We run machine-tending and palletising cells in vehicle plants and foundries, charge by the part, and pay for every repair ourselves.
We need a floor-mounted six-axis robot arm for heavy handling; its control cabinet is bought separately.

1. Volume 1,500 arms a year. Cost aim: 25,000 euros per arm without the cabinet.
2. Payload 110 kg including the gripper, with its centre of gravity up to 670 mm from the wrist's bend axis and 250 mm off the flange's axis.
3. The bend axis must reach 2,000 mm from the swivel axis. Stations stand all round, so the swivel needs the full ±180°.
4. Top speeds of at least 120, 95 and 110 °/s at swivel, shoulder and elbow, and 150, 150 and 220 °/s at the wrist.
5. Return to a taught point within ±0.1 mm.
6. At most 700 mm wide with the arm pointing forward, and at most 800 kg.
7. Our floor plates have eight M20 threads, on rectangles of 400 × 320 and 230 × 385 mm, and two 12 mm dowels, 195 mm off both centre lines at opposite corners.
8. Our grippers need a Ø145 h6 register, a Ø31.5 H7 bore, and ten M10 threads and two 10 H7 holes at 30° steps on a Ø125 circle.
9. Supply 400 V, 5 kW. Protection IP54: dust and splashed coolant, three shifts.
10. At the elbow, the gripper needs four 10 mm air lines, 20 signal cores, 24 V, a fieldbus, and supply for one servo drive. A valve box with four M8 on a 100 mm square goes there too.
11. The arm must hold its load when power fails. If a main axis runs into its end stop at full speed and load, only cheap parts that a fitter can renew in the cell may suffer.

## Design

**What 110 kg at arm's length asks**

The load weighs 110 × 9.81 = 1,080 N. At 670 mm it puts 1,080 × 0.67 = 724 N m on the bend axis. At 250 mm off the flange axis it puts 270 N m on the last axis. With the hand bent square, both offsets act on the roll axis: √(724² + 270²) = 773 N m.

I set the links at 320 mm from swivel to shoulder, 870 to the elbow, then 235 up and 1,020 forward to the wrist centre. Stretched out, that reaches 320 + 870 + √(235² + 1,020²) = 2,237 mm. With the load at the wrist centre I estimate 5,200 N m at the shoulder and 2,100 at the elbow. The 670 mm overhang adds 724 to each, so they must hold about 5,900 and 2,800 N m.

**Where the motors and the weight go**

| Choice | Taken | Alternative | Why it loses |
|---|---|---|---|
| Shoulder load | Reducer holds it all | Balancer cylinder | By estimate the drive just holds 5,900 N m; a balancer adds a wearing part and width |
| Elbow drive | Motor on the elbow axis | Parallel linkage from the turret | The 17.6 kg motor costs the shoulder only 17.6 × 9.81 × 0.87 = 150 N m; a linkage adds joints to service |
| Wrist motors | Three above the elbow, shafts through the forearm | Bend and twist motors at the wrist | 2 × 9.4 kg moved 1 m out adds 184 N m, more than the shoulder has in hand, and cables must cross the roll joint |
| Swivel stop | Swinging lever | Fixed block | The turret's lug alone takes up 11°, so a fixed block cannot give a full 360° |
| Links | Sand-cast ductile iron | Welded boxes; aluminium throughout | At 1,500 a year patterns cost less than welding each box; aluminium needs 2.4 times the section for the same stiffness |

The cost aim settles the last row.

**Six drives against six loads**

For ±0.1 mm and hard stops, I use bought cycloidal reducers, which have little backlash and take shocks. Each has its own main bearings, so the links need no others at the joints, but for one ball bearing that supports the hand opposite the bend reducer. A rating is the lower of motor torque × ratio × 0.8 and the reducer's torque at a third of top speed. At the shoulder that is 35 × 217 × 0.8 = 6,076 N m.

| Axis | Needs, N m | Rated / peak | Top speed, °/s |
|---|---|---|---|
| Swivel | acceleration only | 2,370 / 4,900 | 140 |
| Shoulder | 5,900 | 6,076 / 12,250 | 95 |
| Elbow | 2,800 | 3,041 / 7,000 | 130 |
| Roll | 773, and about 30 for the hand | 850 / 1,875 | 175 |
| Bend | 724, and about 30 for the hand | 850 / 1,875 | 175 |
| Twist | 270 | 330 / 800 | 255 |

Of the main axes, the elbow comes nearest its motor's limit: 130/6 × 181 = 3,920 rpm of 4,000. Swivel, roll and twist have taper-roller main bearings, for the tilting moments there. I estimate 15,000 N m of tilting at the swivel, against 18,000 allowed.

Friction carries torque through the joints; a dowel only clocks them. At the shoulder, 18 M12 screws on a 104 mm radius hold 18 × 70 kN × 0.15 × 0.104 m = 19,700 N m.

**Three shafts in one forearm**

Steel tubes of 45, 32 and 20 mm run one inside the other. Each has a hardened wheel and a splined stub, pressed in and laser-welded. The outer tube drives the roll reducer. The middle one turns a bevel pair for bend. The inner one goes through bevels and spur gears in the hand to the flange. It runs at 2,340 rpm; I estimate that it whirls at 4,300. The bevels are straight, which suits the price, and are set with shims.

Each wrist motor comes out to the rear with its pinion, so a motor change leaves the forearm closed.

**Stops that are meant to be spoiled**

A lug on the turret pushes a 20 mm S355 lever against a cast block, and in a crash the lever bends round it. At shoulder and elbow, cast lugs crush polyamide rings on steel collars. The shoulder's take 130 kN × 19 mm = 2.5 kJ, against an estimated 2.1 with the weight's share. The elbow's take 90 kN × 15 mm = 1.35 kJ, against 1.0 from motion and 2.8 × 15/183 = 0.23 from weight.

**Cables outside, where a fitter can reach them**

The trunk of leads and hoses rises through the hollow swivel. Between its two cleats 1.13 m lies loose, so ±180° twists it by 160° a metre. Two sleeved bundles then climb the arm's outer face, with 590 mm free at the shoulder and 400 mm at the elbow. They end behind the elbow, where their leads go to its motors and a socket plate. The valve box sits on the bridge above them.

**Pieces, materials and processes**

| Pieces | Material | Process, and what it asks |
|---|---|---|
| Base, turret, lower arm, elbow housing, wrist body, hand, bend cover | Ductile iron | Sand casting: draft, 3 mm stock on machined faces |
| Forearm, gear cover | Aluminium A356 | Sand casting; the forearm is light because it hangs far out |
| Gears, bevels, splined stubs | 16MnCr5 | Turned, toothed, case-hardened, seats ground; flanks honed or lapped by a gear finisher |
| Drive tubes | S355 | Sawn drawn tube, ends ground |
| Tool flange, cable tube, trunnion, cross sleeve, lever collar | C45 | Turned; seal lands hardened |
| Wear sleeve | 100Cr6 | Turned, hardened, ground |
| Bumper collars; bumpers | 42CrMo4; PA6 | Turned |
| Stop lever | S355 | Plasma-cut, eye machined |
| Rear panel, hatch, floor and core covers, blanking plates, cable guide, bearing retainers, socket plate, brackets, clamps | S235 | Laser-cut, bent where needed |
| Shoulder and elbow covers; guide posts, tube bush | Acetal | Laser-cut sheet; turned |
| Gaskets | Foam | Die-cut |
| Battery board | FR4 | Etched, soldered |

Motors, reducers, bearings, seals, connectors and fasteners are bought.

**Building it and keeping it running**

The order is base, swivel reducer, turret, shoulder drive, lower arm, elbow, forearm with its shafts, wrist motors, wrist, hand, flange, then harness and panels. Each grease chamber has an inlet and an outlet plug. Gauge holes, and a key slot at roll, restore the zero positions after a repair. The seal land on the bend shaft is a separate sleeve, renewed with its seal.

**Check against the brief**

- Volume: the processes above suit it; assembly hours aren't worked out. Cost: not costed yet, and due before release; iron castings, flat sheet parts and straight bevels serve it.
- Payload: to be tested. By estimate every axis holds it, but the shoulder has only 3 % in hand, roll 6 % and the elbow 9 %, and the valve box's weight is not in that sum. The masses must be summed with the box, whose weight we must ask; a shortfall needs a bigger motor, or at roll a bigger reducer.
- Reach: met, 2,237 mm against 2,000. Swivel: met, ±180°.
- Speeds: met as top speeds, against 120, 95, 110, 150, 150 and 220 °/s. Lifting the full load at full reach at 95 °/s takes 5,900 × 1.66 / 0.8 = 12.2 kW from a 5.5 kW motor, so only in bursts.
- Repeatability: to be tested.
- Width: met, about 600 mm of 700.
- Mass: met, about 708 kg of 800 by my sum of the links; the first arm must be weighed.
- Floor plate: met, 400 × 320 and 230 × 385 mm, dowels at 195. Tool face: pattern met; its h6 and H7 limits aren't in the model yet and must go on the drawing.
- Supply: 400 V met; 5 kW over a real cycle to be tested. We must ask whether it is a peak; if so, the cabinet must cap the 12.2 kW lift. IP54: seals and gaskets are in place, but the cable tube has only a fabric boot, which must be made tight; to be tested. Three shifts: life not shown; it needs a sum over that cycle.
- Gripper services: met, with five air lines, a 26-pole socket, two M12 sockets for fieldbus and 24 V, and servo power and encoder sockets. Valve box pattern: met, four M8 on 100 mm.
- Holding without power: every motor has a spring-applied brake; to be tested. The order must state their torque: at least 5,900/217 = 27 N m at the shoulder.
- End stops: to be tested. They set the shoulder's top speed. At 110 °/s its motion alone would bring 2.1 kJ. If the brake fails to help, the weight of arm and load adds 5.9 × 19/216 = 0.5 kJ while the rear ring is crushed, so 2.6 kJ would come in, and it takes 2.5. The shoulder therefore runs at the 95 °/s asked: 2.1 × (95/110)² + 0.5 = 2.1 kJ comes in, and its full-speed moves take 16 % longer than at 110. The elbow's 1.23 of 1.35 kJ is too close for an estimate: it needs an exact sum, or 110 °/s. The swivel lever's energy and the reducers' crash loads still need sums.

Other trade-offs: the wrist axes have software limits only, and at ±125° the hand clears the neck by 1.9 mm. Casting tolerances can take that up, so the neck needs a relief. The bundles' stiffness is a guess, so both loops need watching on the first arm. Cut edges on castings and brackets can cut a fitter's hands, so the drawings ask for every one to be broken by about 0.5 mm, also where the model shows it sharp. This adds some deburring to each arm.

design.py (build123d, millimetres) builds the pieces and their assembly, and ends with product, the parts list, where each made piece names the folder of its shop programs. Its other words: bodies: what moves as one, the first standing still; joins: how the copies of a body hold; joints: a tree, each at 0 in the pose drawn; couples: gears, screws, belts and cables; followers: pushed along until they touch; cables: drawn only; order: each copy with the way it comes from, and how far; show: about six seconds of the product at work; stands: false if it is held, hung or bolted down; mounted: what a wall, door or bench holds; pushed: stays until it is moved on; yearly: how many are made in a year; spec: the ratings, loads, sizes and flows of such a product; drives: what moves each axis; tools: tool points with their payload. Part 1 of 5:

FILE: design.py
"""Six-axis handling robot, 110 kg payload. Axes: S swivel, L shoulder, U elbow, R roll, B bend, T twist."""

import math
from functools import cache
from typing import NamedTuple

from build123d import *


# ---------------------------------------------------------------- axes and pose
SHOULDER_X, SHOULDER_Z = 320, 540
ARM_LENGTH, ELBOW_RISE, FOREARM_LENGTH, FLANGE_X = 870, 235, 1020, 200
POSE = {"S": 17, "L": -26, "U": 9, "R": 0, "B": -58, "T": 0}
RANGE = {"S": (-180, 180), "L": (-90, 155), "U": (-80, 90), "R": (-360, 360), "B": (-125, 125), "T": (-360, 360)}

STOCK = 3  # on cast faces that are machined
DRAFT = 1.5
LEAD = 0.5  # lead-in chamfer of seats and turned edges
PLAY = 0.03  # off the diameter of a small spigot or a sliding shaft end
WIDE_PLAY = 0.14  # off the diameter of a large spigot
PRESS = 0.02  # on the diameter of a spigot that is pressed into a drive tube, and off that of a dowel's hole
TIGHT = 0.01  # on the diameter of a bearing's journal; the bearings' C3 play takes this up
SLIP = 0.02  # on the diameter of a bearing's housing: the ring slides in by hand against its shoulder, with retaining compound
TAPER, LOW_TAPER, SHORT_TAPER = (1.2, 3), (0.8, 3), (0.3, 0.8)  # lead-ins, across and along: into a seal or a spline, and on low steps
PLATE, THIN = 4, 2  # sheet steel
WHITE = 5  # white covers
GASKET, GASKET_ROOM = 3, 2  # closed-cell foam, and the gap that it is squeezed into

# ---------------------------------------------------------------- base
FOOT, FOOT_TOP, FOOT_RELIEF, FOOT_WAIST, FOOT_DATUM = 455, 30, 5, 208, 226
ANCHOR_GRIDS = ((400, 320), (230, 385))
ANCHOR_TIP = 30  # the anchor bolts go this far into the tapped steel plate of the foundation
DOWEL_AT, DOWEL_D = 195, 12
BASE_TOP, BASE_R, BASE_WEB = 185, 177, (130, 150)
BOX_REAR, BOX_FRONT, BOX_HALF, BOX_TOP = -380, -230, 140, 218
BOX_ROOF = 24  # it carries the stop lever and its blocks
# The S stop is a lever of tough plate. In a crash the turret's lug bends it round a cast block, and it is renewed
LEVER_X, LEVER_Z, LEVER_T, LEVER_LENGTH, LEVER_HALF, LEVER_SWING = -333, 228, 20, 165, 14, 25.8
LEVER_EYE, LEVER_EYE_T, LEVER_PAD = 60, 19, 68  # the eye is faced, so the collar never clamps the rolled plate
LEVER_STOPS_X, LEVER_STOPS_Y, STOP_LUG_R, STOP_LUG_FOOT = (-320, -268), (50, 94), 215, 222
FLOOR_D, FLOOR_GASKET, CLEAT_X = 386, (349, 361), -130
BOX_OPENING, PANEL_GASKET, MAIN_GASKET = (232, 160), (247, 175), (86, 54)
DRAIN_X, DRAIN_LENGTH, PLUG_LENGTH = -275, 6, 8
GROMMETS, GROMMET_D = ((-340, -103), (-267, -112)), (34, 22)  # for the hoses, and for the bus lead
HOSE_D, HOSE_PITCH, BUS_D = 10, 12, 14
EARTH_AT, TERMINAL_T, TERMINAL_REACH, EARTH_D = (40, 26), 1, 18, 5
EARTH_BAR_AT, EARTH_BAR_SIZE, EARTH_BAR_HOLES, EARTH_WAYS, EARTH_PITCH = (-325, 59, 54), (90, 12, 10), 76, 10, 6.5
MANIFOLD_X, MANIFOLD_Z, MANIFOLD_SPAN, MANIFOLD_TAB = -428, 138, (-54, 78), (-407, -361, 245)
PANEL_Z, PANEL_SIZE = 114, (280, 204)
HATCH_AT, HATCH_SIZE, HATCH_WINDOW, SPACER_D = (-59, -12), (122, 108), (98, 84), 6
MAIN_AT, MAIN_SIZE, MAIN_WINDOW = (62, -32), (104, 70), (76, 44)
BOARD_SIZE, BOARD_T, BOARD_AT, BOARD_HOLES, BOARD_GAP = (80, 36), 1.6, (0, 20), (72, 28), 6
BOARD_PLUGS = {"battery": -20, "spare": -6, "encoders": 20}
BATTERY_AT, BATTERY_SIZE, BATTERY_EARS = (0, -20), (60, 32, 30), 82

# ---------------------------------------------------------------- turret
DECK_Z, DECK_TOP, DECK_RADII, DECK_BOSS = 258, 288, (255, 228), 330
CARRIER_TOP, HUB_TOP = 263, 372
LIFT_PAD_X, LIFT_PAD_Y, LIFT_PAD_Z = 105, 232, (278, 314)
S_MOTOR_BEARING, S_MOTOR_Z, PEDESTAL = 170, 450, 184
BARREL_R, BARREL_RIM, BARREL_RECESS, LUG_Y = 170, -80, 158, -84
L_CASE_Y, L_RECESS_Y, L_MOTOR_Y = -35, 8, 45
EYE_AT, EYE_OUTLINE = (384, 722), ((300, 690), (420, 660), (402, 757, 36), (325, 760, 10))
TUBE_D, TUBE_BORE, TUBE_FOOT, TUBE_FLANGE, TUBE_TOP = 80, 74, 132, 6, 24
TUBE_HARD = (142, 156)  # induction-hardened and ground under the seal's lip
BUSH_SEAT, BUSH_BORE, BUSH_LENGTH, BUSH_BEAD, BUSH_SLIT = 75, 68, 16, (76, 5, 9), 4
PEDESTAL_CLEAT_AT = (-185, 120, 385)
PINION_BEARING, PINION_BEARING_DEPTH, PINION_BOSS = (50, 58, 25), 108, 86  # drawn cup needle bearing HK 5025 under the S motor
SIDE_BEARING = (20, 26, 12)  # HK 2012 in the forearm, at the tips of the roll and bend pinions
CUP_SEAT, CUP_SPRING = 0.025, 0.06  # their seats are N6, and the thin cup is this much over its size until it is pressed in
# height, from x, to x, from y, to y, fullness
SHOULDER_WEB = ((264, 66, 238, -100, 140, 3), (296, 80, 284, -66, 126, 3.5), (334, 98, 360, -50, 113, 4), (382, 116, 416, -46, 101, 4),
                (440, 134, 454, -45, 88, 4), (505, 156, 470, -44, 72, 4))

# ---------------------------------------------------------------- lower arm, from the L axis
ARM_OUT, ARM_IN, ARM_WALL, ARM_EDGE = -185, -88, 12, 26
ARM_PAD = ARM_OUT - 1
ARM_FOOT_R, ARM_HEAD_R, ARM_WAIST = 170, 133, 108
L_FACE, L_SCREW_Y, L_OPENING = -130, -154, 117
U_RELIEF, U_FACE, U_SCREW_Y, U_OPENING = -102, -128, -150, 100
CARRIER_PILOT = 6
# The L and U reducers: diameters of the case's nose, flange, spigot and bore, and of the carrier's rim
L_NOSE, L_FLANGE, L_SPIGOT, L_BORE, L_RIM = 272, 325, 266, 240, 254
U_NOSE, U_FLANGE, U_SPIGOT, U_BORE, U_RIM = 222, 284, 228, 194, 204
L_FLANGE_Y, U_FLANGE_Y, NOSE_ROOM = -76, -86, 8
ARM_LUGS = ((-160, -112, 222), (112, 140, 222))  # on the edges: from x, to x, z
ARM_EARTH_Z, ARM_EARTH_BOSS = 345, 22  # under the harness
SHOULDER_COVER_R, SHOULDER_COVER_TOP, ELBOW_COVER_R = 127, (74, 188), 105
CORE_HOLE_Z, CORE_COVER_D = 437, 144
CLAMP_Z = (235, 675)
# The end stops are polyamide rings that a cast lug crushes against a steel collar, and that are renewed after a crash. With the rated load at full speed L brings 1.6 kJ, with 0.5 more from the weight,
# and U 1.0; at 100 MPa under the lugs the rings take 2.5 kJ (130 kN over 19 mm) and 1.4 (90 kN over 15 mm)
BUMPERS = {"L": (84, 40, 72), "U": (68, 32, 54)}  # diameters of the ring, its collar, and the post through the arm
L_BUMPER, L_BUMPER_ANGLES, U_BUMPER, U_BUMPER_ANGLES = 216, (68, 112), 183, (-90, -125)  # one for each end of a range: from the axis, and about it from +x
BUMPER_WIDTH, BUMPER_SPIGOT, BUMPER_PLAY = 32, 40, 0.2
L_STOP_ANGLES, U_FRONT_STOP_Z, U_REAR_STOP_ANGLE = (-100, -145), 7, 133  # the lugs' faces, some 1.5 degrees past the ends of the ranges
GUIDE_Y, POST_D = -305, 25
GUIDE_POSTS = ((-74, 108), (54, 120), (77, 60))
GUIDE_OUTLINE = ((-100, 128, 14), (20, 94, 4), (38, 146, 20), (78, 140, 20), (98, 30, 30), (30, -4, 90), (-62, 18, 90))

# ---------------------------------------------------------------- elbow housing and forearm, from the forearm line above the U axis
U_BARREL_R, U_CASE_Y, U_MOTOR_Y = 145, -68, 31
GEARBOX_REAR, GEARBOX_WALL, GEARBOX_FRONT, GEARBOX_HALF, GEARBOX_Z = 100, 122, 208, 125, (-88, 128)
ELBOW_PAD_Y = 128
BRIDGE_REAR, BRIDGE_TOP, BRIDGE_HALF, BRIDGE_WINDOW = 85, 191, 80, (114, 196, 180)
BRIDGE_HOLES_X, BRIDGE_HOLES, BRIDGE_OPENING = 148.5, 100, (84, 38)
SIDE_PAD_Z, SIDE_PAD_HOLES = 96, 38  # a spare pad over the socket plate
SIDE_MOTOR_DROP = 22.5
ELBOW_CLAMP_AT = (62, 10)
SOCKET_PLATE_X, SOCKET_PLATE_Y, SOCKET_PLATE_Z = 60, 270, (-138, 140)
ELBOW_CHEEK = ((-338, 24, 92, -47, -14, 2.5), (-295, 36, 134, -50, 8, 3), (-240, 58, 172, -50, 40, 3.5), (-180, 84, 199, -60, 74, 4),
               (-125, 98, 204, -86, 100, 4), (-70, 103, 198, -112, 116, 4))
FOREARM_FLANGE_R, FOREARM_FLANGE, FOREARM_PILOT, FOREARM_END = 127, 20, 206, 667
FOREARM_RADII, FOREARM_TAPER, COLLAR_R = (80, 70), (398, 434), 93
WASHER_LAND, FOREARM_WEB = 226, 620  # machined faces: under the flange screws' washers, and on the web behind the roll reducer
FOREARM_PAD_Z, FOREARM_PAD_X, FOREARM_PAD_Y = 82, (245.5, 261.5, 321.5, 337.5), (12.5, 40, 57.5)

# ---------------------------------------------------------------- wrist and hand, from the wrist centre
WRIST_REAR, WRIST_COLLAR, WRIST_COLLAR_R, WRIST_FRONT, WRIST_SIDE = -300, -247, 76, 40, 42
WRIST_NECK = ((-254, -49, 49, -49, 49, 2), (-212, -49, 49, -49, 49, 2), (-172, -49, 48, -49, 49, 2), (-136, -50, 44, -44, 44, 2.3), (-100, -52, 41, -38, 38, 3),
              (-55, -52, 41, -36, 36, 3.6), (-8, -52, 41, -36, 36, 4), (8, -52, 41, -36, 36, 4), (WRIST_FRONT, -50, 40, -36, 36, 4))
B_FACE, B_DISC_R, B_RING, B_RING_R, B_CASE_Y, BEND_COVER = -55, 66, (-80, -56), 93, -102, 39
GEAR_CASE, GEAR_CASE_FLOOR, GEAR_CASE_R, GEAR_COVER = (48, 89), 68, 60, 16
WRIST_WEB, END_FACE, SLEEVE_SEAT, TRUNNION_HEADS = -278, 39, 54, 62
BEND_COVER_GRIP, BEND_COVER_NOTCH = 20, 18
BEND_COVER_WALL = 10  # the crown is of one thickness, and takes the grease plug without a boss
BLANKING_SIZE, BLANKING_HOLES, BLANKING_AT = (18, 56), 44, {"wrist": (-268, 81), "hand": (128, 80)}
HAND_FRONT, HAND_NOSE_R = 159, 76
HAND_HEAD = ((85, -68, 78, -50, 50, 3), (101, -76, 84, -67, 67, 3), (120, -78, 86, -77, 77, 2.8), (141, -78, 84, -79, 79, 2.4))
FLANGE_D, FLANGE_T, FLANGE_BORE, FLANGE_CIRCLE, FLANGE_POCKET = 145, 16, (31.5, 7), 125, 9

# ---------------------------------------------------------------- zero positions and dowels
# With an axis at zero a gauge pin passes through reamed holes in both of its links; at R a gauge key lies in a slot across the joint
ZERO_R = {"S": 166, "L": 155, "U": 123, "B": 54}
ZERO_PIN, B_ZERO_PIN, B_ZERO_ANGLE, ZERO_KEY, ZERO_KEY_Y = 8, 5, 20, 8, 74
DOWEL_LENGTH, REAM_STOCK = {10: 24, 6: 16}, 0.25
HAND_SHIFT = 4.5  # the hand slides on this far toward the bend reducer's side, so that its ring passes over the wrist's dowel
DOWEL_PLAY = 0.2  # a dowel only clocks its joint: the pilot centres it, and the axis's zero is set after assembly

# ---------------------------------------------------------------- gearing
# After hardening, a gear finisher hones the spur flanks to ISO 1328 grade 6 and laps the mitres in marked pairs. The bevels are straight
MODULE, FINE_MODULE, MITRE_MODULE, BACKLASH, PRESSURE_ANGLE = 2, 1.5, 2.5, 0.08, 20
S_TEETH, S_RATIO = (22, 105), 32
INPUT_TEETH, CRANK_TEETH, RING_PINS = 18, {"L": 54, "U": 45}, {"L": 72, "U": 72}
SIDE_TEETH, TWIST_TEETH, TRANSFER_TEETH = (21, 56), (33, 51), 43  # the side pinions pass the twist wheel, so each motor comes out with its pinion
WRIST_RATIO = {"R": 56, "B": -56, "T": 55}
LARGE_MITRE, SMALL_MITRE = (23, 11), (16, 7)  # teeth, face width; at B's peak torque the large pair's flanks take 1120 MPa
LARGE_MITRE_TRIM = (58.5, 21.8)  # its diameter and its toes' distance from the apex: it passes the shoulder of its bearing's seat, and the small mitre passes it
MITRE_ADDENDUM, MITRE_DEDENDUM = 0.8, 1.05
MITRE_SEAT = {"large": 34, "small": 24}  # from the apex to the bearing
SHIM, SHIMS = 0.5, {20: 26, 40: 50}  # DIN 988, chosen from 0.3 to 0.7 to set each mitre gear's distance and backlash
GEAR_X, GEAR_WIDTH = {"T": 128, "B": 150, "R": 172}, 16
PINION_ROOM = 2  # round a wrist pinion's tips, in its machined passage
CORE_ROOM = 2  # more where a core forms the passage
CENTRE_GEAR_Z, CENTRE_GEAR_T, CENTRE_BEARING_Z = 285, 18, 314
TRANSFER_Y, TRANSFER_BEARING_Y, TRUNNION_TOP = (72, 86), 61, 70
TRANSFER_X = MODULE * TRANSFER_TEETH
# Three drawn tubes, one in the other: diameter, wall, from x, to x. The twist tube whirls at 4300 rpm or more, and runs at 2340
SHAFTS = {"R": (45, 3, 246, 580), "B": (32, 3, 204, 924), "T": (20, 2.5, 180, 892)}
SHAFT_SPIGOT, SHAFT_GRIND = 12, 0.4  # a wheel and a splined stub are pressed into each tube's ground ends up to their shoulders, and laser-welded all round
BEND_LAND, WEAR_SLEEVE_X = 31.4, (736, 754)  # the bend tube is ground from here to its end, and its weld dressed flush; a hardened sleeve is bonded on it under the wrist seal
SPLINE_PLAY, SPLINE_TIP_ROOM = 0.03, 0.15
KEYS = {32: (10, 8, 5), 19: (6, 6, 3.5)}  # DIN 6885 on the motors' shafts: width, height, depth in the shaft
BEARINGS = {"6818": (90, 115, 13), "6911": (55, 80, 13), "6808": (40, 52, 7), "6805": (25, 37, 7), "3804": (20, 32, 10), "3908": (40, 62, 17), "6814": (70, 90, 10)}
TWIST_BEARING_X, ROLL_BEARING_X, END_FLOAT = 110, GEARBOX_FRONT - 6, 0.2
CIRCLIPS = {20: (19, 1.2, 1.3, 4, 2.6), 40: (37.5, 1.75, 1.85, 6, 4.4), 55: (52, 2, 2.15, 7.2, 5)}  # DIN 471 by shaft: groove, thickness, groove width, lug, back
SEALS = {"input": (50, 72, 12), "tube": (TUBE_D, 100, 10), "twist": (24, 32, 4), "bend": (38, 48, 4), "roll": (52, 72, 8), "stub": (48, 62, 8), "wrist": (35, 47, 7), "hand": (70, 85, 7)}
SEAL_BACK_X = {"twist": 164, "bend": 186, "roll": 230}
MOTOR_SEAL, LIP_GRIP, RIM_GRIP = (19, 35, 7), 0.1, 0.04

# ---------------------------------------------------------------- harness
BUNDLE_D, BUNDLES, CLAMP_WIDTH, SADDLE_WIDTH = 52, (49, 85), 50, 40  # the saddles press the two soft sleeves together
WRAP_WIDTH, WRAP_T = 84, 1.5
BOOT_D, BOOT_NECK, BOOT_SKIRT, TRUNK_SLEEVE = 104, 90, 112, 66
TRUNK_D, TRUNK_GUIDE, TRUNK_BEND = 53, 64, 70  # the trunk's 25 leads and hoses fill 80 % of a cleat and 55 % of the guide on the cable tube
CLEAT_SIZE, CLEAT_AXIS, CLEAT_EAR, CLEAT_PITCH, CLEAT_LINER = (30, 100), 47, 58, 84, 3
CLAMP_FACE = ARM_PAD - PLATE
CLAMP_LEG, CLAMP_REACH, SADDLE_HOLES, CLAMP_SCREW_X, CLAMP_SCREW_PITCH = BUNDLE_D / 2, 128, (13, 121), 46, 32
TURRET_CLAMP_AT = (-10, 366)
SHOULDER_LOOP = 590  # each bundle's free length from the turret's clamp wrap to the arm's first; it hangs in one full, even bend, and is slack at every angle of L
ELBOW_LOOP = 400  # each bundle's free length from the arm's second clamp wrap to the elbow's; it bows out in one even wave, and is slack at every angle of U
CLAMP_PLATE, CLAMP_PLATE_FAR = (120, -27, 85), 71


class Motor(NamedTuple):
    square: float
    length: float
    cap: float
    spigot: float
    circle: float
    screw: int
    shaft: int
    reach: float
    tapped: int
    flange: float


class Spline(NamedTuple):
    """An involute spline, hobbed on the shaft and broached in the hub: the hub's bore, and the waist that the hob runs out in."""
    module: float
    teeth: int
    minor: float
    waist: float

    @property
    def major(self):
        return tip_d(self.module, self.teeth)


SPLINES = {"R": Spline(0.8, 53, 41.5, 40.2), "B": Spline(0.8, 35, 27, 25.6), "T": Spline(0.6, 22, 12.5, 11.6)}
MAIN_MOTOR = Motor(180, 172, 38, 114.3, 200, 12, 32, 50, 8, 18)
ELBOW_MOTOR = MAIN_MOTOR._replace(length=130)
WRIST_MOTOR = Motor(110, 180, 35, 95, 130, 8, 19, 33, 6, 12)
HUB_GAP = 5  # from a motor's face to its gear's hub
SOCKET_THREADS, SOCKET_PITCH = {"round": 25, "power": 25, "encoder": 25, "small": 16, "air": 16}, 1.5
PITCH = {3: 0.5, 4: 0.7, 5: 0.8, 6: 1, 8: 1.25, 10: 1.5, 12: 1.75, 16: 2}
CLEARANCE = {3: 3.4, 4: 4.5, 5: 5.5, 6: 6.6, 8: 9, 10: 11, 12: 13.5, 16: 17.5, 20: 22}
HEAD = {3: 5.5, 4: 7, 5: 8.5, 6: 10, 8: 13, 10: 16, 12: 18, 16: 24, 20: 30}  # ISO 4762, class 12.9
HEX_KEY = {3: 2.5, 4: 3, 5: 4, 6: 5, 8: 6, 10: 8, 12: 10, 16: 14, 20: 17}
WASHERS = {6: (6.4, 12, 1.6), 12: (13, 24, 2.5), 20: (21, 37, 3)}  # ISO 7089; the M12 ones are hardened, 300 HV
END_WASHER = (6.4, 17, 3)  # DIN 6340


def pressed(d):
    return d + PRESS


def journal(bearing):
    return BEARINGS[bearing][0] + TIGHT


def housing(bearing):
    return BEARINGS[bearing][1] + SLIP


# ================================================================ planes, patterns and outlines
def top(z, x=0, y=0):
    return Plane((x, y, z), (1, 0, 0), (0, 0, 1))


def under(z, x=0, y=0):
    return Plane((x, y, z), (1, 0, 0), (0, 0, -1))


def near(y, x=0, z=0):
    return Plane((x, y, z), (1, 0, 0), (0, -1, 0))


def far(y, x=0, z=0):
    return Plane((x, y, z), (-1, 0, 0), (0, 1, 0))


def front(x, y=0, z=0):
    return Plane((x, y, z), (0, 1, 0), (1, 0, 0))


def rear(x, y=0, z=0):
    return Plane((x, y, z), (0, -1, 0), (-1, 0, 0))


def flipped(plane):
    """The same plane seen from behind; its y runs the other way."""
    return Plane(plane.origin, plane.x_dir, -plane.z_dir)


def polar(radius, angle):
    return radius * math.cos(math.radians(angle)), radius * math.sin(math.radians(angle))


def circle(radius, count, start=0):
    return [polar(radius, start + 360 * k / count) for k in range(count)]


def fan(radius, middles, count, step):
    """Groups of points on a circle, each about one of the middle angles."""
    return [polar(radius, middle + step * (k - (count - 1) / 2)) for middle in middles for k in range(count)]


def grid(width, height, x=0, y=0):
    return [(x + i * width / 2, y + j * height / 2) for i, j in ((1, 1), (-1, 1), (-1, -1), (1, -1))]


def mirror_x(face):
    mirrored = face.mirror(Plane.YZ)
    return mirrored if mirrored.normal_at().Z > 0 else -mirrored


def joined(arcs):
    """The face inside corners (one point) and arcs (three points), joined by straight lines."""
    edges = []
    for arc, following in zip(arcs, arcs[1:] + arcs[:1]):
        if len(arc) == 3:
            edges.append(Edge.make_three_point_arc(*arc))
        if (following[0] - arc[-1]).length > 1e-6:
            edges.append(Edge.make_line(arc[-1], following[0]))
    face = Face(Wire(edges))
    return face if face.normal_at().Z > 0 else -face


def outline(corners):
    """A polygon of corners (x, y) or (x, y, radius)."""
    points, arcs = [Vector(*c[:2]) for c in corners], []
    for k, (corner, p) in enumerate(zip(corners, points)):
        if len(corner) == 2 or not corner[2]:
            arcs.append([p])
            continue
        a, b = (points[k - 1] - p).normalized(), (points[(k + 1) % len(points)] - p).normalized()
        half, r = math.acos(a.dot(b)) / 2, corner[2]
        arcs.append([p + a * (r / math.tan(half)), p + (a + b).normalized() * (r / math.sin(half) - r), p + b * (r / math.tan(half))])
    return joined(arcs)


def rounded(x0, x1, y0, y1, r):
    return outline([(x0, y0, r), (x1, y0, r), (x1, y1, r), (x0, y1, r)])


def window(size, at, r):
    return Pos(*at) * rounded(-size[0] / 2, size[0] / 2, -size[1] / 2, size[1] / 2, r)


def disc(d):
    return Face(Wire.make_circle(d / 2))


def belt(wheels, grow=0):
    """The outline that runs anticlockwise round circles (x, y, radius); a negative radius makes a hollow."""
    wheels = [(Vector(x, y), r + grow) for x, y, r in wheels]
    normals = [math.degrees(math.atan2((q - p).Y, (q - p).X) - math.acos((r - s) / (q - p).length)) for (p, r), (q, s) in zip(wheels, wheels[1:] + wheels[:1])]
    arcs = []
    for k, (p, r) in enumerate(wheels):
        sweep = (normals[k] - normals[k - 1]) % 360 - (360 if r < 0 else 0)
        arcs.append([p + Vector(polar(r, normals[k - 1] + sweep * f)) for f in (0, 0.5, 1)])
    return joined(arcs)


def strip(path, t):
    """The section of sheet bent along a middle line with square turns; the inside radius is one thickness."""
    points = [Vector(p) for p in path]
    left = [Vector(-(b - a).Y, (b - a).X).normalized() for a, b in zip(points, points[1:])]
    sides = []
    for side in (1, -1):
        bends = [(p + (a + b) * (side * t / 2), t if a.cross(b).Z * side > 0 else 2 * t) for p, a, b in zip(points[1:], left, left[1:])]
        sides.append([(points[0] + left[0] * (side * t / 2), 0), *bends, (points[-1] + left[-1] * (side * t / 2), 0)][::side])
    return outline([(p.X, p.Y, r) for p, r in sides[0] + sides[1]])


# ================================================================ plain bodies
def rod(plane, d, start, end):
    return Solid.make_cylinder(d / 2, end - start, plane.offset(start))


def turned(corners, plane=Plane.XY):
    """Corners (radius, height[, fillet]) revolved about the plane's normal."""
    return plane.location * Solid.revolve(Plane.XZ.location * outline(corners), 360, Axis.Z)


def prism(plane, face, height, taper=0, edge=0):
    """A face extruded from a plane, with draft and a rounded far edge."""
    with BuildPart() as part:
        extrude(face, height, dir=(0, 0, 1), taper=taper)
        if edge:
            fillet(part.faces().sort_by(Axis.Z)[-1].outer_wire().edges(), edge)
    return plane.location * part.solid()


def flowing(plane, rows, wall=0):
    """A loft through rows (height, from u, to u, from v, to v, fullness): 2 is an ellipse, 4 a soft square."""
    def section(height, u0, u1, v0, v1, fullness):
        def point(angle):
            c, s = polar(1, angle)
            k = (abs(c) ** fullness + abs(s) ** fullness) ** (-1 / fullness)
            return Vector((u0 + u1) / 2 + ((u1 - u0) / 2 - wall) * k * c, (v0 + v1) / 2 + ((v1 - v0) / 2 - wall) * k * s, height)
        return Wire([Edge.make_spline([point(start + 15 * k) for k in range(13)], [Vector(0, way * (v1 - v0) / 7.6), Vector(0, -way * (v1 - v0) / 7.6)],
                                      parameters=list(range(13)), scale=False) for start, way in ((0, 1), (180, -1))])
    return plane.location * Solid.make_loft([section(*row) for row in rows])


# ================================================================ machined features, which the programs read too
class Seat(NamedTuple):
    """A round recess from a plane down; of no depth, a faced circle. It clears the stock above the plane."""
    name: str
    plane: Plane
    d: float
    depth: float = 0
    fit: bool = False
    above: float = 12

    def tools(self):
        r = self.d / 2
        mouth = [(r, -LEAD), (r + LEAD, 0), (r, 0)] if self.fit and not self.above else []
        return [turned([(0, -self.depth), (r, -self.depth), *mouth, (r, self.above or 0.5), (0, self.above or 0.5)], self.plane)]


def bore(name, plane, d, depth, fit=True):
    """A seat with a lead-in, sunk in a machined face."""
    return Seat(name, plane, d, depth, fit, 0)


class Pocket(NamedTuple):
    """A milled outline from a plane down; of no depth, a faced pad."""
    name: str
    plane: Plane
    face: Face
    depth: float = 0
    above: float = 12

    def tools(self):
        return [self.plane.offset(-self.depth).location * Solid.extrude(self.face, (0, 0, self.depth + self.above))]


class Holes(NamedTuple):
    """Holes from a plane down: "drill", "flat" (counterbore), "ream" or "tap"; the core hole of the last two goes on past their depth."""
    name: str
    plane: Plane
    points: list
    d: float
    depth: float
    kind: str = "drill"
    above: float = 0.5
    pitch: float = 0

    @property
    def lead(self):
        return self.pitch or PITCH[self.d]

    @property
    def core(self):
        return self.d - self.lead if self.kind == "tap" else round(self.d) - REAM_STOCK if self.kind == "ream" else self.d

    @property
    def drilled(self):
        return self.depth + (3 * self.lead if self.kind == "tap" else 1 if self.kind == "ream" else 0)

    def tools(self):
        core = [(self.core / 2, -self.drilled), (self.core / 2, -self.depth)] if self.core < self.d else []
        tool = turned([(0, -self.drilled), *core, (self.d / 2, -self.depth), (self.d / 2, self.above), (0, self.above)])
        return [place * tool for place in self.places()]

    def places(self):
        return [self.plane.location * Pos(*p) for p in self.points]

    def threads(self):
        return [{"male": False, "d": self.d, "pitch": self.lead, "from": at.position, "to": (at * Pos(0, 0, -self.depth)).position} for at in self.places()]


class Screws(NamedTuple):
    """A set of screws: the plane that their heads bear on, and the thickness that they clamp."""
    plane: Plane
    points: list
    d: int
    length: float
    grip: float

    def clear(self, name="screw holes", past=1):
        return Holes(name, self.plane, self.points, CLEARANCE[self.d], self.grip + past)

    def sunk(self, name="head seats", above=12):
        return Holes(name, self.plane, self.points, math.ceil(HEAD[self.d] * 1.1), 0, "flat", above)

    def tapped(self, name="threads"):
        return Holes(name, self.plane.offset(-self.grip), self.points, self.d, self.length - self.grip + (3 if self.d > 8 else 2), "tap")

    def under_washers(self):
        """The same set, from the plane that its washers lie on."""
        thickness = WASHERS[self.d][2]
        return self._replace(plane=self.plane.offset(-thickness), length=self.length - thickness, grip=self.grip - thickness)

    def moved(self, place):
        return self._replace(plane=Plane(place * self.plane.location))

    def places(self, link=Location()):
        return [link * self.plane.location * Pos(*p) for p in self.points]


class Dowels(NamedTuple):
    """Pins that clock a joint: pressed into the piece under the plane, and sliding in the one that is laid on it."""
    plane: Plane
    points: list
    d: int
    sunk_share: float = 0.5

    @property
    def depth(self):
        return DOWEL_LENGTH[self.d] * self.sunk_share

    def tight(self, name="dowel seats"):
        return Holes(name, self.plane, self.points, self.d - PRESS, self.depth, "ream")

    def sliding(self, name="dowel holes", depth=0):
        return Holes(name, flipped(self.plane), [(x, -y) for x, y in self.points], self.d + DOWEL_PLAY, depth or DOWEL_LENGTH[self.d] - self.depth + 2, "ream")

    def moved(self, place):
        return self._replace(plane=Plane(place * self.plane.location))

    def places(self, link):
        return [link * self.plane.location * Pos(*p, -self.depth) for p in self.points]


def machine(features):
    """Cuts the features out of the part that is being built."""
    for holes in (False, True):
        if tools := [tool for feature in features if isinstance(feature, Holes) == holes for tool in feature.tools()]:
            add(tools, mode=Mode.SUBTRACT)


def stepped(start, *steps):
    """Steps (diameter, end) as (diameter, from, to)."""
    return [(d, z0, z1) for (d, z1), z0 in zip(steps, [start, *(end for _, end in steps)])]


class Round(NamedTuple):
    """A turned piece along z: outside steps, bores, grooves and reliefs in a bore, each (diameter, from, to)."""
    outside: list
    inside: list = ()
    grooves: list = ()
    nose: list = ()  # corners (radius, z) ahead of the first step
    leads: dict = {}  # (diameter, z) of a corner: its own lead-in, across and along
    reliefs: list = ()

    def sharp_corners(self):
        """The half section, anticlockwise."""
        inside = self.inside or [(0, self.outside[0][1], self.outside[-1][2])]
        return [*self.nose, *((d / 2, z) for d, *ends in self.outside for z in ends), *((d / 2, z) for d, *ends in inside[::-1] for z in ends[::-1])]

    def corners(self):
        """The half section with a lead-in on every outer corner that has room for one; on a low step it takes the whole step."""
        sharp, corners, ends = [Vector(p) for p in self.sharp_corners()], [], (self.outside[0][1], self.outside[-1][2])
        for k, p in enumerate(sharp):
            a, b = sharp[k - 1] - p, sharp[(k + 1) % len(sharp)] - p
            broken = k >= len(self.nose) and p.X > (0 if p.Y in ends else 7) and b.cross(a).Z > 0 and min(a.length, b.length) > 2 * LEAD
            across, along = self.leads.get((2 * p.X, p.Y), (LEAD * broken, LEAD))
            corners += [p + side.normalized() * (along if not side.X else across if side.length > across + LEAD else side.length) for side in (a, b)] if across else [p]
        return [(p.X, p.Y) for k, p in enumerate(corners) if p != corners[k - 1]]

    def solid(self):
        cuts = [*(turned([(d / 2, z0), (d, z0), (d, z1), (d / 2, z1)]) for d, z0, z1 in self.grooves), *(rod(Plane.XY, *relief) for relief in self.reliefs)]
        return turned(self.corners()).cut(*cuts) if cuts else turned(self.corners())


# ================================================================ gear teeth, splines and keys
def half_tooth(module, teeth, radius, backlash=BACKLASH):
    """Half the angle, in degrees, that an involute tooth takes at a radius."""
    pitch, pressure = module * teeth / 2, math.radians(PRESSURE_ANGLE)
    here = math.acos(min(1, pitch * math.cos(pressure) / radius))
    return math.degrees((math.pi * module / 2 - backlash) / (2 * pitch) + math.tan(pressure) - pressure - math.tan(here) + here)


def tip_d(module, teeth):
    return module * (teeth + 2)


def tooth_gaps(module, teeth, z0, z1, backlash):
    """What the hob takes away; a tooth stands on +x."""
    pitch = module * teeth / 2
    root, tip = pitch - 1.25 * module, pitch + 1.1 * module
    start, arcs = max(root, pitch * math.cos(math.radians(PRESSURE_ANGLE))), []
    for k in range(teeth):
        for side in (-1, 1):
            flank = [Vector(polar(r, 360 * k / teeth + side * half_tooth(module, teeth, r, backlash))) for r in (start, (2 * start + tip) / 3, tip)]
            foot = [[Vector(polar(root, 360 * k / teeth + side * half_tooth(module, teeth, start, backlash)))]] if start > root else []
            arcs += [*foot, flank] if side < 0 else [flank[::-1], *foot]
    ring = Face(Wire.make_circle(tip + module), [joined(arcs).outer_wire()])
    return Pos(0, 0, z0) * Solid.extrude(ring, (0, 0, z1 - z0))


def spline_flanks(spline, shares=(0, 0.5, 1)):
    """Points on each flank of a hub's spline, anticlockwise, at shares of its height; a gap lies on +x."""
    low, high = spline.minor / 2 - 0.04, spline.major / 2 + SPLINE_TIP_ROOM
    radii = [low + (high - low) * share for share in shares]
    return [[Vector(polar(r, 360 * k / spline.teeth + side * half_tooth(spline.module, spline.teeth, r, 0))) for r in radii[::-side]] for k in range(spline.teeth) for side in (-1, 1)]


def spline_hole(spline, z0, z1):
    """What the broach takes away."""
    return Pos(0, 0, z0) * Solid.extrude(joined(spline_flanks(spline)), (0, 0, z1 - z0))


def meshing(toward, angle, teeth, mate):
    """The angle of a gear that meshes with one standing at angle, when it lies in the direction toward."""
    return toward + 180 - 180 / mate + (toward - angle) * teeth / mate


def mitre_point(teeth, height, share=1):
    """(radius, z) on a mitre gear's back cone, at a height above the pitch cone; share scales it toward the apex, which is the origin."""
    pitch, step = MITRE_MODULE * teeth / 2, height * math.sqrt(0.5)
    return (pitch + step) * share, (pitch - step) * share


def mitre_toe(teeth, face):
    return 1 - face / (MITRE_MODULE * teeth * math.sqrt(0.5))


def mitre_flank(teeth, height):
    """The point of a tooth gap's +y flank at the heel, for the gap on +x."""
    virtual = teeth * math.sqrt(2)
    radius, z = mitre_point(teeth, height)
    angle = 180 / teeth - half_tooth(MITRE_MODULE, virtual, MITRE_MODULE * virtual / 2 + height) * math.sqrt(2)
    point = Vector(*polar(radius, angle), z)
    return point * (MITRE_MODULE * teeth / (point.X + point.Z))


def mitre_gap_edges(teeth, share=1):
    """Flank, round root, flank and top of the gap on +x."""
    left = [mitre_flank(teeth, height * MITRE_MODULE) * share for height in (1, 0.1, 0.3 - MITRE_DEDENDUM)]
    right = [Vector(p.X, -p.Y, p.Z) for p in left[::-1]]
    radius, z = mitre_point(teeth, -MITRE_DEDENDUM * MITRE_MODULE, share)
    return [Edge.make_three_point_arc(*left), Edge.make_three_point_arc(left[-1], (radius, 0, z), right[0]), Edge.make_three_point_arc(*right), Edge.make_line(right[-1], left[0])]


def mitre_gaps(teeth, face):
    gap = Solid.make_loft([Wire(mitre_gap_edges(teeth, share)) for share in (mitre_toe(teeth, face) - 0.02, 1.02)], ruled=True)
    return [Rot(0, 0, 360 * (k + 0.5) / teeth) * gap for k in range(teeth)]


def keyway_size(shaft):
    """Width of a hub's keyway, and its floor from the axis."""
    width, height, depth = KEYS[shaft]
    return width, shaft / 2 + height - depth + 0.2


def keyway(shaft, z0, z1):
    width, floor = keyway_size(shaft)
    return Solid.make_box(floor, width, z1 - z0, Plane((0, -width / 2, z0)))


def key_on(shaft, z, length):
    """The key that comes fitted on the +x side of a motor's shaft."""
    width, height, depth = KEYS[shaft]
    return prism(front(shaft / 2 - depth, z=z), belt([(0, s * (length - width) / 2, width / 2 - 0.02) for s in (-1, 1)]), height)


# ================================================================ where things stand in their links
S_DISTANCE = MODULE * sum(S_TEETH) / 2
S_MOTOR = top(S_MOTOR_Z, *polar(S_DISTANCE, S_MOTOR_BEARING))
L_AXIS = far(0, SHOULDER_X, SHOULDER_Z)
L_MOTOR = L_AXIS.offset(L_MOTOR_Y)
U_AXIS = far(0, 0, -ELBOW_RISE)
U_MOTOR = Plane(U_AXIS.offset(U_MOTOR_Y).location * Rot(0, 0, 45))
WRIST_MOTOR_BEARING = {"R": -SIDE_MOTOR_DROP, "B": 180 + SIDE_MOTOR_DROP, "T": 90}
WRIST_TEETH = {"R": SIDE_TEETH, "B": SIDE_TEETH, "T": TWIST_TEETH}
WRIST_MOTOR_AT = {a: polar(MODULE * sum(WRIST_TEETH[a]) / 2, WRIST_MOTOR_BEARING[a]) for a in "RBT"}
WRIST_MOTORS = {a: rear(GEARBOX_REAR, *at) for a, at in WRIST_MOTOR_AT.items()}
INPUT_LENGTH = {"L": L_MOTOR_Y - L_FACE - 4, "U": U_MOTOR_Y - U_FACE - 4}  # from the motor's face to the input gear's tip
CRANK_BEARINGS = {"L": (30, 150, 270), "U": (90, 210, 330)}
CRANKS = {a: [polar(FINE_MODULE * (INPUT_TEETH + CRANK_TEETH[a]) / 2, angle) for angle in CRANK_BEARINGS[a]] for a in "LU"}
CARRIER_FACES = {"L": near(L_FACE), "U": near(U_FACE, 0, ARM_LENGTH)}
PANEL = rear(BOX_REAR, 0, PANEL_Z)
HATCH = rear(BOX_REAR - PLATE - GASKET_ROOM, -HATCH_AT[0], PANEL_Z + HATCH_AT[1])
ARM_CLAMPS = [under(z, 0, CLAMP_FACE) for z in CLAMP_Z]
CLAMP_PLATES = [near(ARM_PAD, 0, CLAMP_Z[0]), Plane((0, CLAMP_FACE, CLAMP_Z[1]), (1, 0, 0), (0, 1, 0))]
TURRET_CLAMP = Plane((TURRET_CLAMP_AT[0], CLAMP_FACE, TURRET_CLAMP_AT[1]), (0, 0, -1), (-1, 0, 0))

ELBOW_CLAMP = under(ELBOW_CLAMP_AT[1], ELBOW_CLAMP_AT[0], CLAMP_FACE)
BUMPER_SEATS = {axis: [far(ARM_IN + 1, x, height + z) for x, z in (polar(radius, angle) for angle in angles)]
                for axis, height, radius, angles in (("L", 0, L_BUMPER, L_BUMPER_ANGLES), ("U", ARM_LENGTH, U_BUMPER, U_BUMPER_ANGLES))}
BUMPER_POSTS = [(seat, *BUMPERS[axis]) for axis, seats in BUMPER_SEATS.items() for seat in seats]
LEVER_PIN, LEVER_PLAY, LEVER_SCREW_SEAT, COLLAR_HEAD = 40, 0.6, 12, 4
COLLAR_SPIGOT = 10  # the lever's collar stands this deep in the casting, so its screw bears no shear
TRUNNIONS = [far(0), far(0, TRANSFER_X)]
B_ZERO_AT = polar(ZERO_R["B"], B_ZERO_ANGLE)
BLANKING_PADS = {link: top(z, x) for link, (x, z) in BLANKING_AT.items()}
FLOOR_CLEAT, PEDESTAL_CLEAT = top(PLATE, CLEAT_X), far(PEDESTAL_CLEAT_AT[1], *PEDESTAL_CLEAT_AT[::2])
EARTH_BAR, ARM_EARTH = rear(*EARTH_BAR_AT), Plane((0, ARM_PAD, ARM_EARTH_Z), (0, 0, 1), (0, -1, 0))
GEAR_CASE_SHAPE = [(0, 0, GEAR_CASE_R), (112, -44, 28), (112, 44, 28)]


def motor_screws(plane, motor):
    return Screws(plane.offset(motor.flange), circle(motor.circle / 2, 4, 45), motor.screw, 35 if motor.screw == 12 else 25, motor.flange)


# base
ANCHOR_SEAT = top(FOOT_TOP - WASHERS[20][2])
ANCHORS = Screws(top(FOOT_TOP), [p for size in ANCHOR_GRIDS for p in grid(*size)], 20, FOOT_TOP + ANCHOR_TIP, FOOT_TOP)
S_CASE_SCREWS = Screws(top(BASE_TOP + 22), circle(165, 16, 11.25), 12, 45, 22)
LEVER_SCREW = Screws(top(LEVER_Z + LEVER_SCREW_SEAT, LEVER_X), [(0, 0)], 16, 40, COLLAR_SPIGOT + LEVER_SCREW_SEAT)
FLOOR_SCREWS = Screws(under(FOOT_RELIEF), circle(186, 8, 22.5), 6, 12, PLATE)
CLEAT_GRIP = CLEAT_EAR + WASHERS[6][2]
CLEAT_SCREWS = Screws(top(CLEAT_GRIP), [(0, -CLEAT_PITCH / 2), (0, CLEAT_PITCH / 2)], 6, 65, CLEAT_GRIP)
FLOOR_CLEAT_SCREWS, PEDESTAL_CLEAT_SCREWS = CLEAT_SCREWS.moved(FLOOR_CLEAT.location), CLEAT_SCREWS._replace(length=70).moved(PEDESTAL_CLEAT.location)
PANEL_SCREWS = Screws(PANEL.offset(PLATE), grid(260, 186) + [(0, 93), (0, -93), (130, 0), (-130, 0)], 6, 16, PLATE)
HATCH_SCREWS = Screws(top(PLATE), grid(110, 96) + [(0, 48), (0, -48), (55, 0), (-55, 0)], 4, 10, PLATE + GASKET_ROOM)
MAIN_SCREWS = Screws(top(PLATE + 5), grid(92, 58, *MAIN_AT), 4, 10, 5)
BOARD_SCREWS = Screws(under(-BOARD_GAP - BOARD_T, *BOARD_AT), grid(*BOARD_HOLES), 3, 6, BOARD_T)
BATTERY_SCREWS = Screws(under(-4, *BATTERY_AT), [(-BATTERY_EARS / 2, 0), (BATTERY_EARS / 2, 0)], 4, 8, 4)
EARTH_SCREW = Screws(under(-TERMINAL_T, *EARTH_AT), [(0, 0)], 4, 5, TERMINAL_T)
EARTH_BAR_SCREWS = Screws(top(EARTH_BAR_SIZE[2]), [(-EARTH_BAR_HOLES / 2, 0), (EARTH_BAR_HOLES / 2, 0)], 6, 20, EARTH_BAR_SIZE[2])
MANIFOLD_SCREWS = Screws(near(-BOX_HALF - PLATE, -369, MANIFOLD_Z), [(0, 40), (0, -40)], 6, 16, PLATE)
# turret
S_CARRIER_SCREWS = Screws(top(DECK_BOSS), fan(133, [-100], 9, 10) + fan(133, [80], 6, 10), 12, 90, DECK_BOSS - CARRIER_TOP)
CENTRE_GEAR_SCREWS = Screws(top(CENTRE_GEAR_T), circle(64, 6, 30), 8, 30, CENTRE_GEAR_T)
TUBE_SCREWS = Screws(top(HUB_TOP + TUBE_FLANGE), fan(48, [0], 4, 70), 5, 16, TUBE_FLANGE)  # none stands under the S motor
L_CASE_SCREWS = Screws(L_AXIS.offset(L_RECESS_Y), circle(146, 16, 11.25), 12, 65, L_RECESS_Y - L_CASE_Y)
POST_SCREWS = Screws(far(PLATE, CLAMP_SCREW_X), [(0, -CLAMP_SCREW_PITCH / 2), (0, CLAMP_SCREW_PITCH / 2)], 6, 16, PLATE)
SADDLE_SCREWS = Screws(rear(CLAMP_LEG - THIN), [(-y, 0) for y in SADDLE_HOLES], 4, 6, THIN)
# lower arm
# These screws stand outside the O-rings, and their heads bear on spot faces in the iron. At 70 kN each, friction holds 19700 N m at L and 11000 at U
L_CARRIER_SCREWS = Screws(near(L_SCREW_Y), fan(104, [a + 60 for a in CRANK_BEARINGS["L"]], 6, 13), 12, 50, L_FACE - L_SCREW_Y)
U_CARRIER_SCREWS = Screws(near(U_SCREW_Y, 0, ARM_LENGTH), fan(88, [a + 60 for a in CRANK_BEARINGS["U"]], 4, 17), 12, 45, U_FACE - U_SCREW_Y)
COVER_GRIP = WHITE + WASHERS[6][2]
SHOULDER_COVER_SCREWS = Screws(near(ARM_PAD - COVER_GRIP), [(0, -52), (-92, 56)], 6, 16, COVER_GRIP)
ELBOW_COVER_SCREWS = Screws(near(ARM_PAD - COVER_GRIP, 0, ARM_LENGTH), circle(78, 3, 90), 6, 16, COVER_GRIP)
GUIDE_SCREWS = Screws(near(GUIDE_Y - PLATE), GUIDE_POSTS, 8, 140, ARM_PAD - GUIDE_Y + PLATE)
CORE_COVER_SCREWS = Screws(far(ARM_IN + 1 + THIN, 0, CORE_HOLE_Z), circle(60, 4, 45), 5, 12, THIN)
ARM_POST_SCREWS = [POST_SCREWS._replace(length=20, grip=2 * PLATE).moved(clamp.location) for clamp in ARM_CLAMPS]
CLAMP_PLATE_SCREWS = [Screws(near(CLAMP_FACE, 0, z + way * CLAMP_PLATE_FAR), [(-CLAMP_SCREW_X, 0), (CLAMP_SCREW_X, 0)], 6, 16, PLATE) for z, way in zip(CLAMP_Z, (1, -1))]
BUMPER_SCREW_SEAT = BUMPER_WIDTH + COLLAR_HEAD - 13
BUMPER_SCREWS = [Screws(seat.offset(BUMPER_SCREW_SEAT), [(0, 0)], 12, 80, BUMPER_SPIGOT + BUMPER_SCREW_SEAT) for seat, *_ in BUMPER_POSTS]
ARM_EARTH_SCREW = Screws(ARM_EARTH.offset(TERMINAL_T), [(0, 0)], 6, 10, TERMINAL_T)
# elbow
U_CASE_SCREWS = Screws(near(U_FLANGE_Y, 0, -ELBOW_RISE), circle(130, 16, 11.25), 10, 35, U_CASE_Y - U_FLANGE_Y)
FOREARM_SCREWS = Screws(front(WASHER_LAND + WASHERS[12][2]), circle(114, 8, 22.5), 12, 40, WASHER_LAND + WASHERS[12][2] - GEARBOX_FRONT)
RETAINER_SCREWS = Screws(top(PLATE), [(-16, 66), (16, 66)], 6, 16, PLATE)
RETAINERS = [rear(ROLL_BEARING_X).location * Rot(0, 0, turn) for turn in (0, 180)]
BRACKET_POINTS = grid(38, 100, 0, 12)
BRACKET_X = 152
ELBOW_BRACKET_SCREWS = Screws(near(-ELBOW_PAD_Y - PLATE, BRACKET_X), BRACKET_POINTS, 8, 16, PLATE)
SOCKET_PLATE_SCREWS = Screws(far(ELBOW_PAD_Y + PLATE, BRACKET_X), BRACKET_POINTS, 8, 16, PLATE)
R_CASE_SCREWS = Screws(front(FOREARM_END + 26), circle(87, 16, 11.25), 6, 40, 26)
# wrist and hand
WRIST_SCREWS = Screws(front(WRIST_COLLAR), circle(63, 12, 15), 8, 65, WRIST_COLLAR - WRIST_REAR)
B_CARRIER_SCREWS = Screws(near(B_FACE - 38), circle(48, 12, 15), 8, 50, 38)
# At 25 kN each, on the iron of the cover, these screws hold 5100 N m by friction
BEND_COVER_SCREWS = Screws(near(B_CASE_Y - BEND_COVER_GRIP), circle(85, 16), 8, 55, B_RING[0] - B_CASE_Y + BEND_COVER_GRIP)
TRUNNION_SCREWS = Screws(top(TRUNNION_HEADS), fan(28, [90, 270], 2, 60), 5, 30, TRUNNION_HEADS - WRIST_SIDE)  # their counterbores end short of the hardened seal land
SLEEVE_SCREWS = TRUNNION_SCREWS._replace(plane=top(SLEEVE_SEAT + 10), length=20, grip=10)
BLANKING_SCREWS = Screws(top(THIN), [(0, -BLANKING_HOLES / 2), (0, BLANKING_HOLES / 2)], 4, 8, THIN)
GEAR_COVER_SCREWS = Screws(top(8), [*fan(53.5, [0], 3, 65), (-43, 56), (-43, -56), (-122, 62), (-122, -62)], 4, 16, 8)
T_CASE_SCREWS = Screws(front(HAND_FRONT + 14), circle(64, 12, 15), 6, 25, 14)
CLUSTERS = (0, 120, 240)
FLANGE_SCREWS = Screws(top(FLANGE_T - FLANGE_POCKET), fan(43.5, CLUSTERS, 4, 19) + fan(27.5, CLUSTERS, 2, 38), 8, 20, FLANGE_T - FLANGE_POCKET)
FLANGE_BACK = front(FLANGE_X - FLANGE_T)
# Each joint is located by its pilot and clocked by a dowel
S_CASE_DOWEL, S_CARRIER_DOWEL = Dowels(top(BASE_TOP), [(165, 0)], 10), Dowels(top(CARRIER_TOP), [(133, 0)], 10)
L_CASE_DOWEL, L_CARRIER_DOWEL = Dowels(near(L_CASE_Y, SHOULDER_X, SHOULDER_Z), [(0, 146)], 10), Dowels(CARRIER_FACES["L"], [(0, 86)], 10)
U_CASE_DOWEL, U_CARRIER_DOWEL = Dowels(near(U_CASE_Y, 0, -ELBOW_RISE), [(0, 130)], 10), Dowels(CARRIER_FACES["U"], [(0, -74)], 10)
FOREARM_DOWEL = Dowels(front(GEARBOX_FRONT), [(114, 0)], 10)
R_CASE_DOWEL, R_CARRIER_DOWEL = Dowels(front(FOREARM_END), [(0, 85)], 6), Dowels(front(WRIST_REAR), [(0, 63)], 6)
B_CASE_DOWEL, B_CARRIER_DOWEL = Dowels(near(B_RING[0]), [polar(85, 11.25)], 6), Dowels(near(B_FACE), [(-48, 0)], 6, 0.75)
T_CASE_DOWEL, FLANGE_DOWEL = Dowels(front(HAND_FRONT), [(0, -64)], 6), Dowels(FLANGE_BACK, [(32, 0)], 6, 0.625)


def plugs(plane, points, depth=12):
    """Tapped M10 x 1 ports for grease plugs."""
    return Holes("grease ports", plane, points, 10, depth, "tap", 4, 1)


def passage(port, depth, d=8):
    """The drilled way from a port to its grease chamber."""
    return Holes("grease passage", port.plane, port.points, d, depth)


# Each chamber (S, L, U, gearbox, R, wrist) is closed by oil seals, and is filled at one port with its others open. Faces without an O-ring get liquid gasket
PEDESTAL_PORT = plugs(near(S_MOTOR.origin.Y - PEDESTAL / 2, S_MOTOR.origin.X, 388), [(0, 0)], 20)
BASE_PORT = plugs(far(BASE_R + 2.5, 0, BASE_WEB[1] + 3.5), [(0, 0)])
L_PORT, U_PORT = plugs(L_MOTOR, [(0, 103)]), plugs(U_MOTOR, [(-100, 0)])  # beside the motors
ARM_PORTS = [plugs(near(L_SCREW_Y), [(0, 0)], 25), plugs(near(U_SCREW_Y, 0, ARM_LENGTH), [(0, 0)], 23)]
GEARBOX_PORT = plugs(near(-ELBOW_PAD_Y, BRACKET_X, -18), [(0, 0)], 34)
GEARBOX_OUTLET = plugs(far(ELBOW_PAD_Y, BRACKET_X, 12), [(0, 0)], 34)
ROLL_PORT, ROLL_OUTLET = plugs(top(COLLAR_R + 1, 634), [(0, 0)]), plugs(near(-WRIST_COLLAR_R - 1, WRIST_WEB - 9), [(0, 0)])
HAND_PORT = plugs(near(B_RING[0] - STOCK, 112), [(0, 0)])
BEND_COVER_PORT = plugs(top(BEND_COVER - LEAD), [(0, 0)], 13)
WRIST_PORT = plugs(near(-50, -108), [(0, 0)], 26)
GEAR_COVER_PORT = plugs(top(GEAR_COVER), [(-80, 0)], 10)
# The connector box and the room over the floor cover each drain at their lowest point
BOX_DRAIN = plugs(under(FOOT_RELIEF), [(DRAIN_X, 0)], 16)._replace(name="drain")
FLOOR_DRAIN = plugs(top(PLATE), [(0, 0)], PLATE + 1)._replace(name="drain")


# ================================================================ castings: the outer body, the room that a core keeps free, and the machining
def casting(body, rooms):
    with BuildPart() as part:
        add(body)
        add(rooms, mode=Mode.SUBTRACT)
    return part.solid()


def blend(part, radius):
    """Fillets the seam between the part that is being built and what was last added to it."""
    fillet(part.edges(Select.NEW), radius)


def motor_seat(plane, motor):
    return [Seat("motor face", plane, motor.circle + 50), bore("motor spigot", plane, motor.spigot, 4),
            bore("oil seal", plane.offset(-4), SEALS["input"][1], SEALS["input"][2] + 1), bore("input gear passage", plane.offset(-17), 56, 22, False),
            motor_screws(plane, motor).tapped("motor threads")]


def foot_outline():
    half, corners = FOOT / 2, []
    for quarter in range(4):
        for x, y, r in ((half, -half, 42), (half, -98, 16), (FOOT_WAIST, -78, 16), (FOOT_WAIST, 78, 16), (half, 98, 16)):
            corners.append((*tuple(Vector(x, y).rotate(Axis.Z, 90 * quarter))[:2], r))
    return outline(corners)


@cache
def base_body():
    with BuildPart() as part:
        add(turned([(0, FOOT_RELIEF + 4), (191, FOOT_RELIEF + 4), (BASE_R, BASE_TOP + STOCK, 4), (143, BASE_TOP + STOCK), (141, BASE_WEB[1], 6), (0, BASE_WEB[1])]))
        rib = Solid.make_loft([Pos(0, 0, z) * rounded(165, out, -half, half, 6).outer_wire() for z, out, half in ((FOOT_RELIEF + 7, 220, 14), (BASE_TOP - 16, 192, 9))])
        add([Rot(0, 0, angle) * rib for angle in range(45, 360, 90)])
        add(prism(top(FOOT_RELIEF), foot_outline(), FOOT_TOP - FOOT_RELIEF, 3, 4))
        blend(part, 8)
        add([prism(under(FOOT_RELIEF), rounded(x - 62, x + 62, y - 46, y + 46, 38), FOOT_RELIEF + STOCK, 3) for x, y in grid(326, 358)])
        add(prism(top(FOOT_RELIEF), rounded(BOX_REAR - 9, BOX_FRONT + 4, -BOX_HALF - 4, BOX_HALF + 4, 8), BOX_TOP - FOOT_RELIEF, DRAFT, 6))
        blend(part, 5)
        add(prism(top(FOOT_RELIEF), rounded(BOX_FRONT - 20, -125, -126, 126, 8), 138, DRAFT, 8))
        add(prism(top(BOX_TOP - 2, LEVER_X), disc(LEVER_PAD), LEVER_Z + STOCK - BOX_TOP + 2, 8))
        blend(part, 3)
        add([prism(top(BOX_TOP - 2), rounded(*LEVER_STOPS_X, *sorted(side * y for y in LEVER_STOPS_Y), 16), LEVER_Z + LEVER_T + 4 - BOX_TOP, 3, 2) for side in (-1, 1)])  # the lever's stops
        blend(part, 4)
    return part.solid()


@cache
def base_rooms():
    with BuildPart() as part:
        add(turned([(0, -40), (171, -40), (175, FOOT_RELIEF - 4), (165, BASE_WEB[0], 14), (39, BASE_WEB[0]), (38, BASE_TOP + 30), (0, BASE_TOP + 30)]))
        add(prism(rear(BOX_FRONT - 13), rounded(-BOX_HALF + 13, BOX_HALF - 13, 20, BOX_TOP - BOX_ROOF, 14), BOX_FRONT - BOX_REAR - 35, 0, 6))
        add(prism(rear(-60), rounded(-112, 112, 25, BASE_WEB[0] - 3, 14), 200))
        add(prism(rear(-300), window(BOX_OPENING, (0, PANEL_Z), 10), 130))
        x, y, z = EARTH_BAR_AT
        add(prism(top(FOOT_RELIEF), window((22, EARTH_BAR_SIZE[0] + 8), (x - STOCK + 11, y), 3), z + 10 - FOOT_RELIEF, 0, 2), mode=Mode.SUBTRACT)  # a ridge for the earth bar
        add(prism(under(BOX_TOP, LEVER_X), disc(44), 33, 0, 4), mode=Mode.SUBTRACT)
    return [part.solid()]


def base_cuts():
    half = FOOT / 2
    return [*(Pocket("foot pad", under(0), rounded(x - 72, x + 72, y - 56, y + 56, 40), above=STOCK + 1) for x, y in grid(326, 358)),
            *(Pocket("datum face", top(FOOT_TOP), Rot(0, 0, angle) * rounded(FOOT_DATUM, FOOT_DATUM + 22, -half, half, 10), FOOT_TOP - FOOT_RELIEF + 1, 1) for angle in (-90, 0, 90)),
            passage(BASE_PORT, 47, 6), BASE_PORT,
            Seat("reducer face", top(BASE_TOP), 2 * BASE_R + 8), bore("reducer spigot", top(BASE_TOP), 296, 28),
            bore("tube seal", top(BASE_WEB[1]), SEALS["tube"][1], SEALS["tube"][2]), bore("tube passage", top(BASE_WEB[1] - 10), TUBE_D + 8, 12, False),
            S_CASE_SCREWS.tapped("reducer threads"), S_CASE_DOWEL.tight(),
            Seat("floor seat", under(FOOT_RELIEF), FLOOR_D + 2, PLATE), FLOOR_SCREWS.tapped("floor threads"), BOX_DRAIN,
            Seat("floor gasket rebate", under(FOOT_RELIEF + PLATE), FLOOR_GASKET[1] + 1, GASKET_ROOM, above=1),
            Holes("anchor seats", ANCHOR_SEAT, ANCHORS.points, 38, 0, "flat", 8), ANCHORS.clear("anchor holes", 4),
            Holes("dowel holes", top(FOOT_TOP), [(DOWEL_AT, -DOWEL_AT), (-DOWEL_AT, DOWEL_AT)], DOWEL_D, FOOT_TOP + 4, "ream"),
            Seat("lever pad", top(LEVER_Z, LEVER_X), LEVER_PAD + 6), bore("collar seat", top(LEVER_Z, LEVER_X), LEVER_PIN, COLLAR_SPIGOT), LEVER_SCREW.tapped("lever thread"),
            *(Holes("grommet hole", top(BOX_TOP), [at], d, BOX_ROOF + 6, "flat") for at, d in zip(GROMMETS, GROMMET_D)),
            Pocket("panel face", rear(BOX_REAR), rounded(-BOX_HALF - 14, BOX_HALF + 14, -2, BOX_TOP + 10, 12)), PANEL_SCREWS.tapped("panel threads"),
            Pocket("panel gasket rebate", PANEL, window([size + 1 for size in PANEL_GASKET], (0, 0), 14.5), GASKET_ROOM, 1),
            Pocket("earth face", EARTH_BAR, window((EARTH_BAR_SIZE[0] + 18, 30), (0, 0), 10), above=STOCK + 1), EARTH_BAR_SCREWS.moved(EARTH_BAR.location).tapped("earth threads"),
            Pocket("bracket face", near(-BOX_HALF), rounded(BOX_REAR - 20, -330, MANIFOLD_Z - 62, BOX_TOP + 10, 10)), MANIFOLD_SCREWS.tapped("bracket threads")]


def make_base():
    with BuildPart() as part:
        add(casting(base_body(), base_rooms()))
        machine(base_cuts())
    return part.solid()


def shoulder_barrel():
    with BuildPart() as part:
        add(turned([(0, BARREL_RIM), (BARREL_R, BARREL_RIM, 5), (BARREL_R, 160), (0, 160)], L_AXIS))
        split(bisect_by=Plane((SHOULDER_X, 80, SHOULDER_Z), z_dir=(math.sin(math.radians(19)), math.cos(math.radians(19)), 0)), keep=Keep.BOTTOM)
        fillet(part.edges().filter_by(GeomType.ELLIPSE), 6)
    return part.solid()
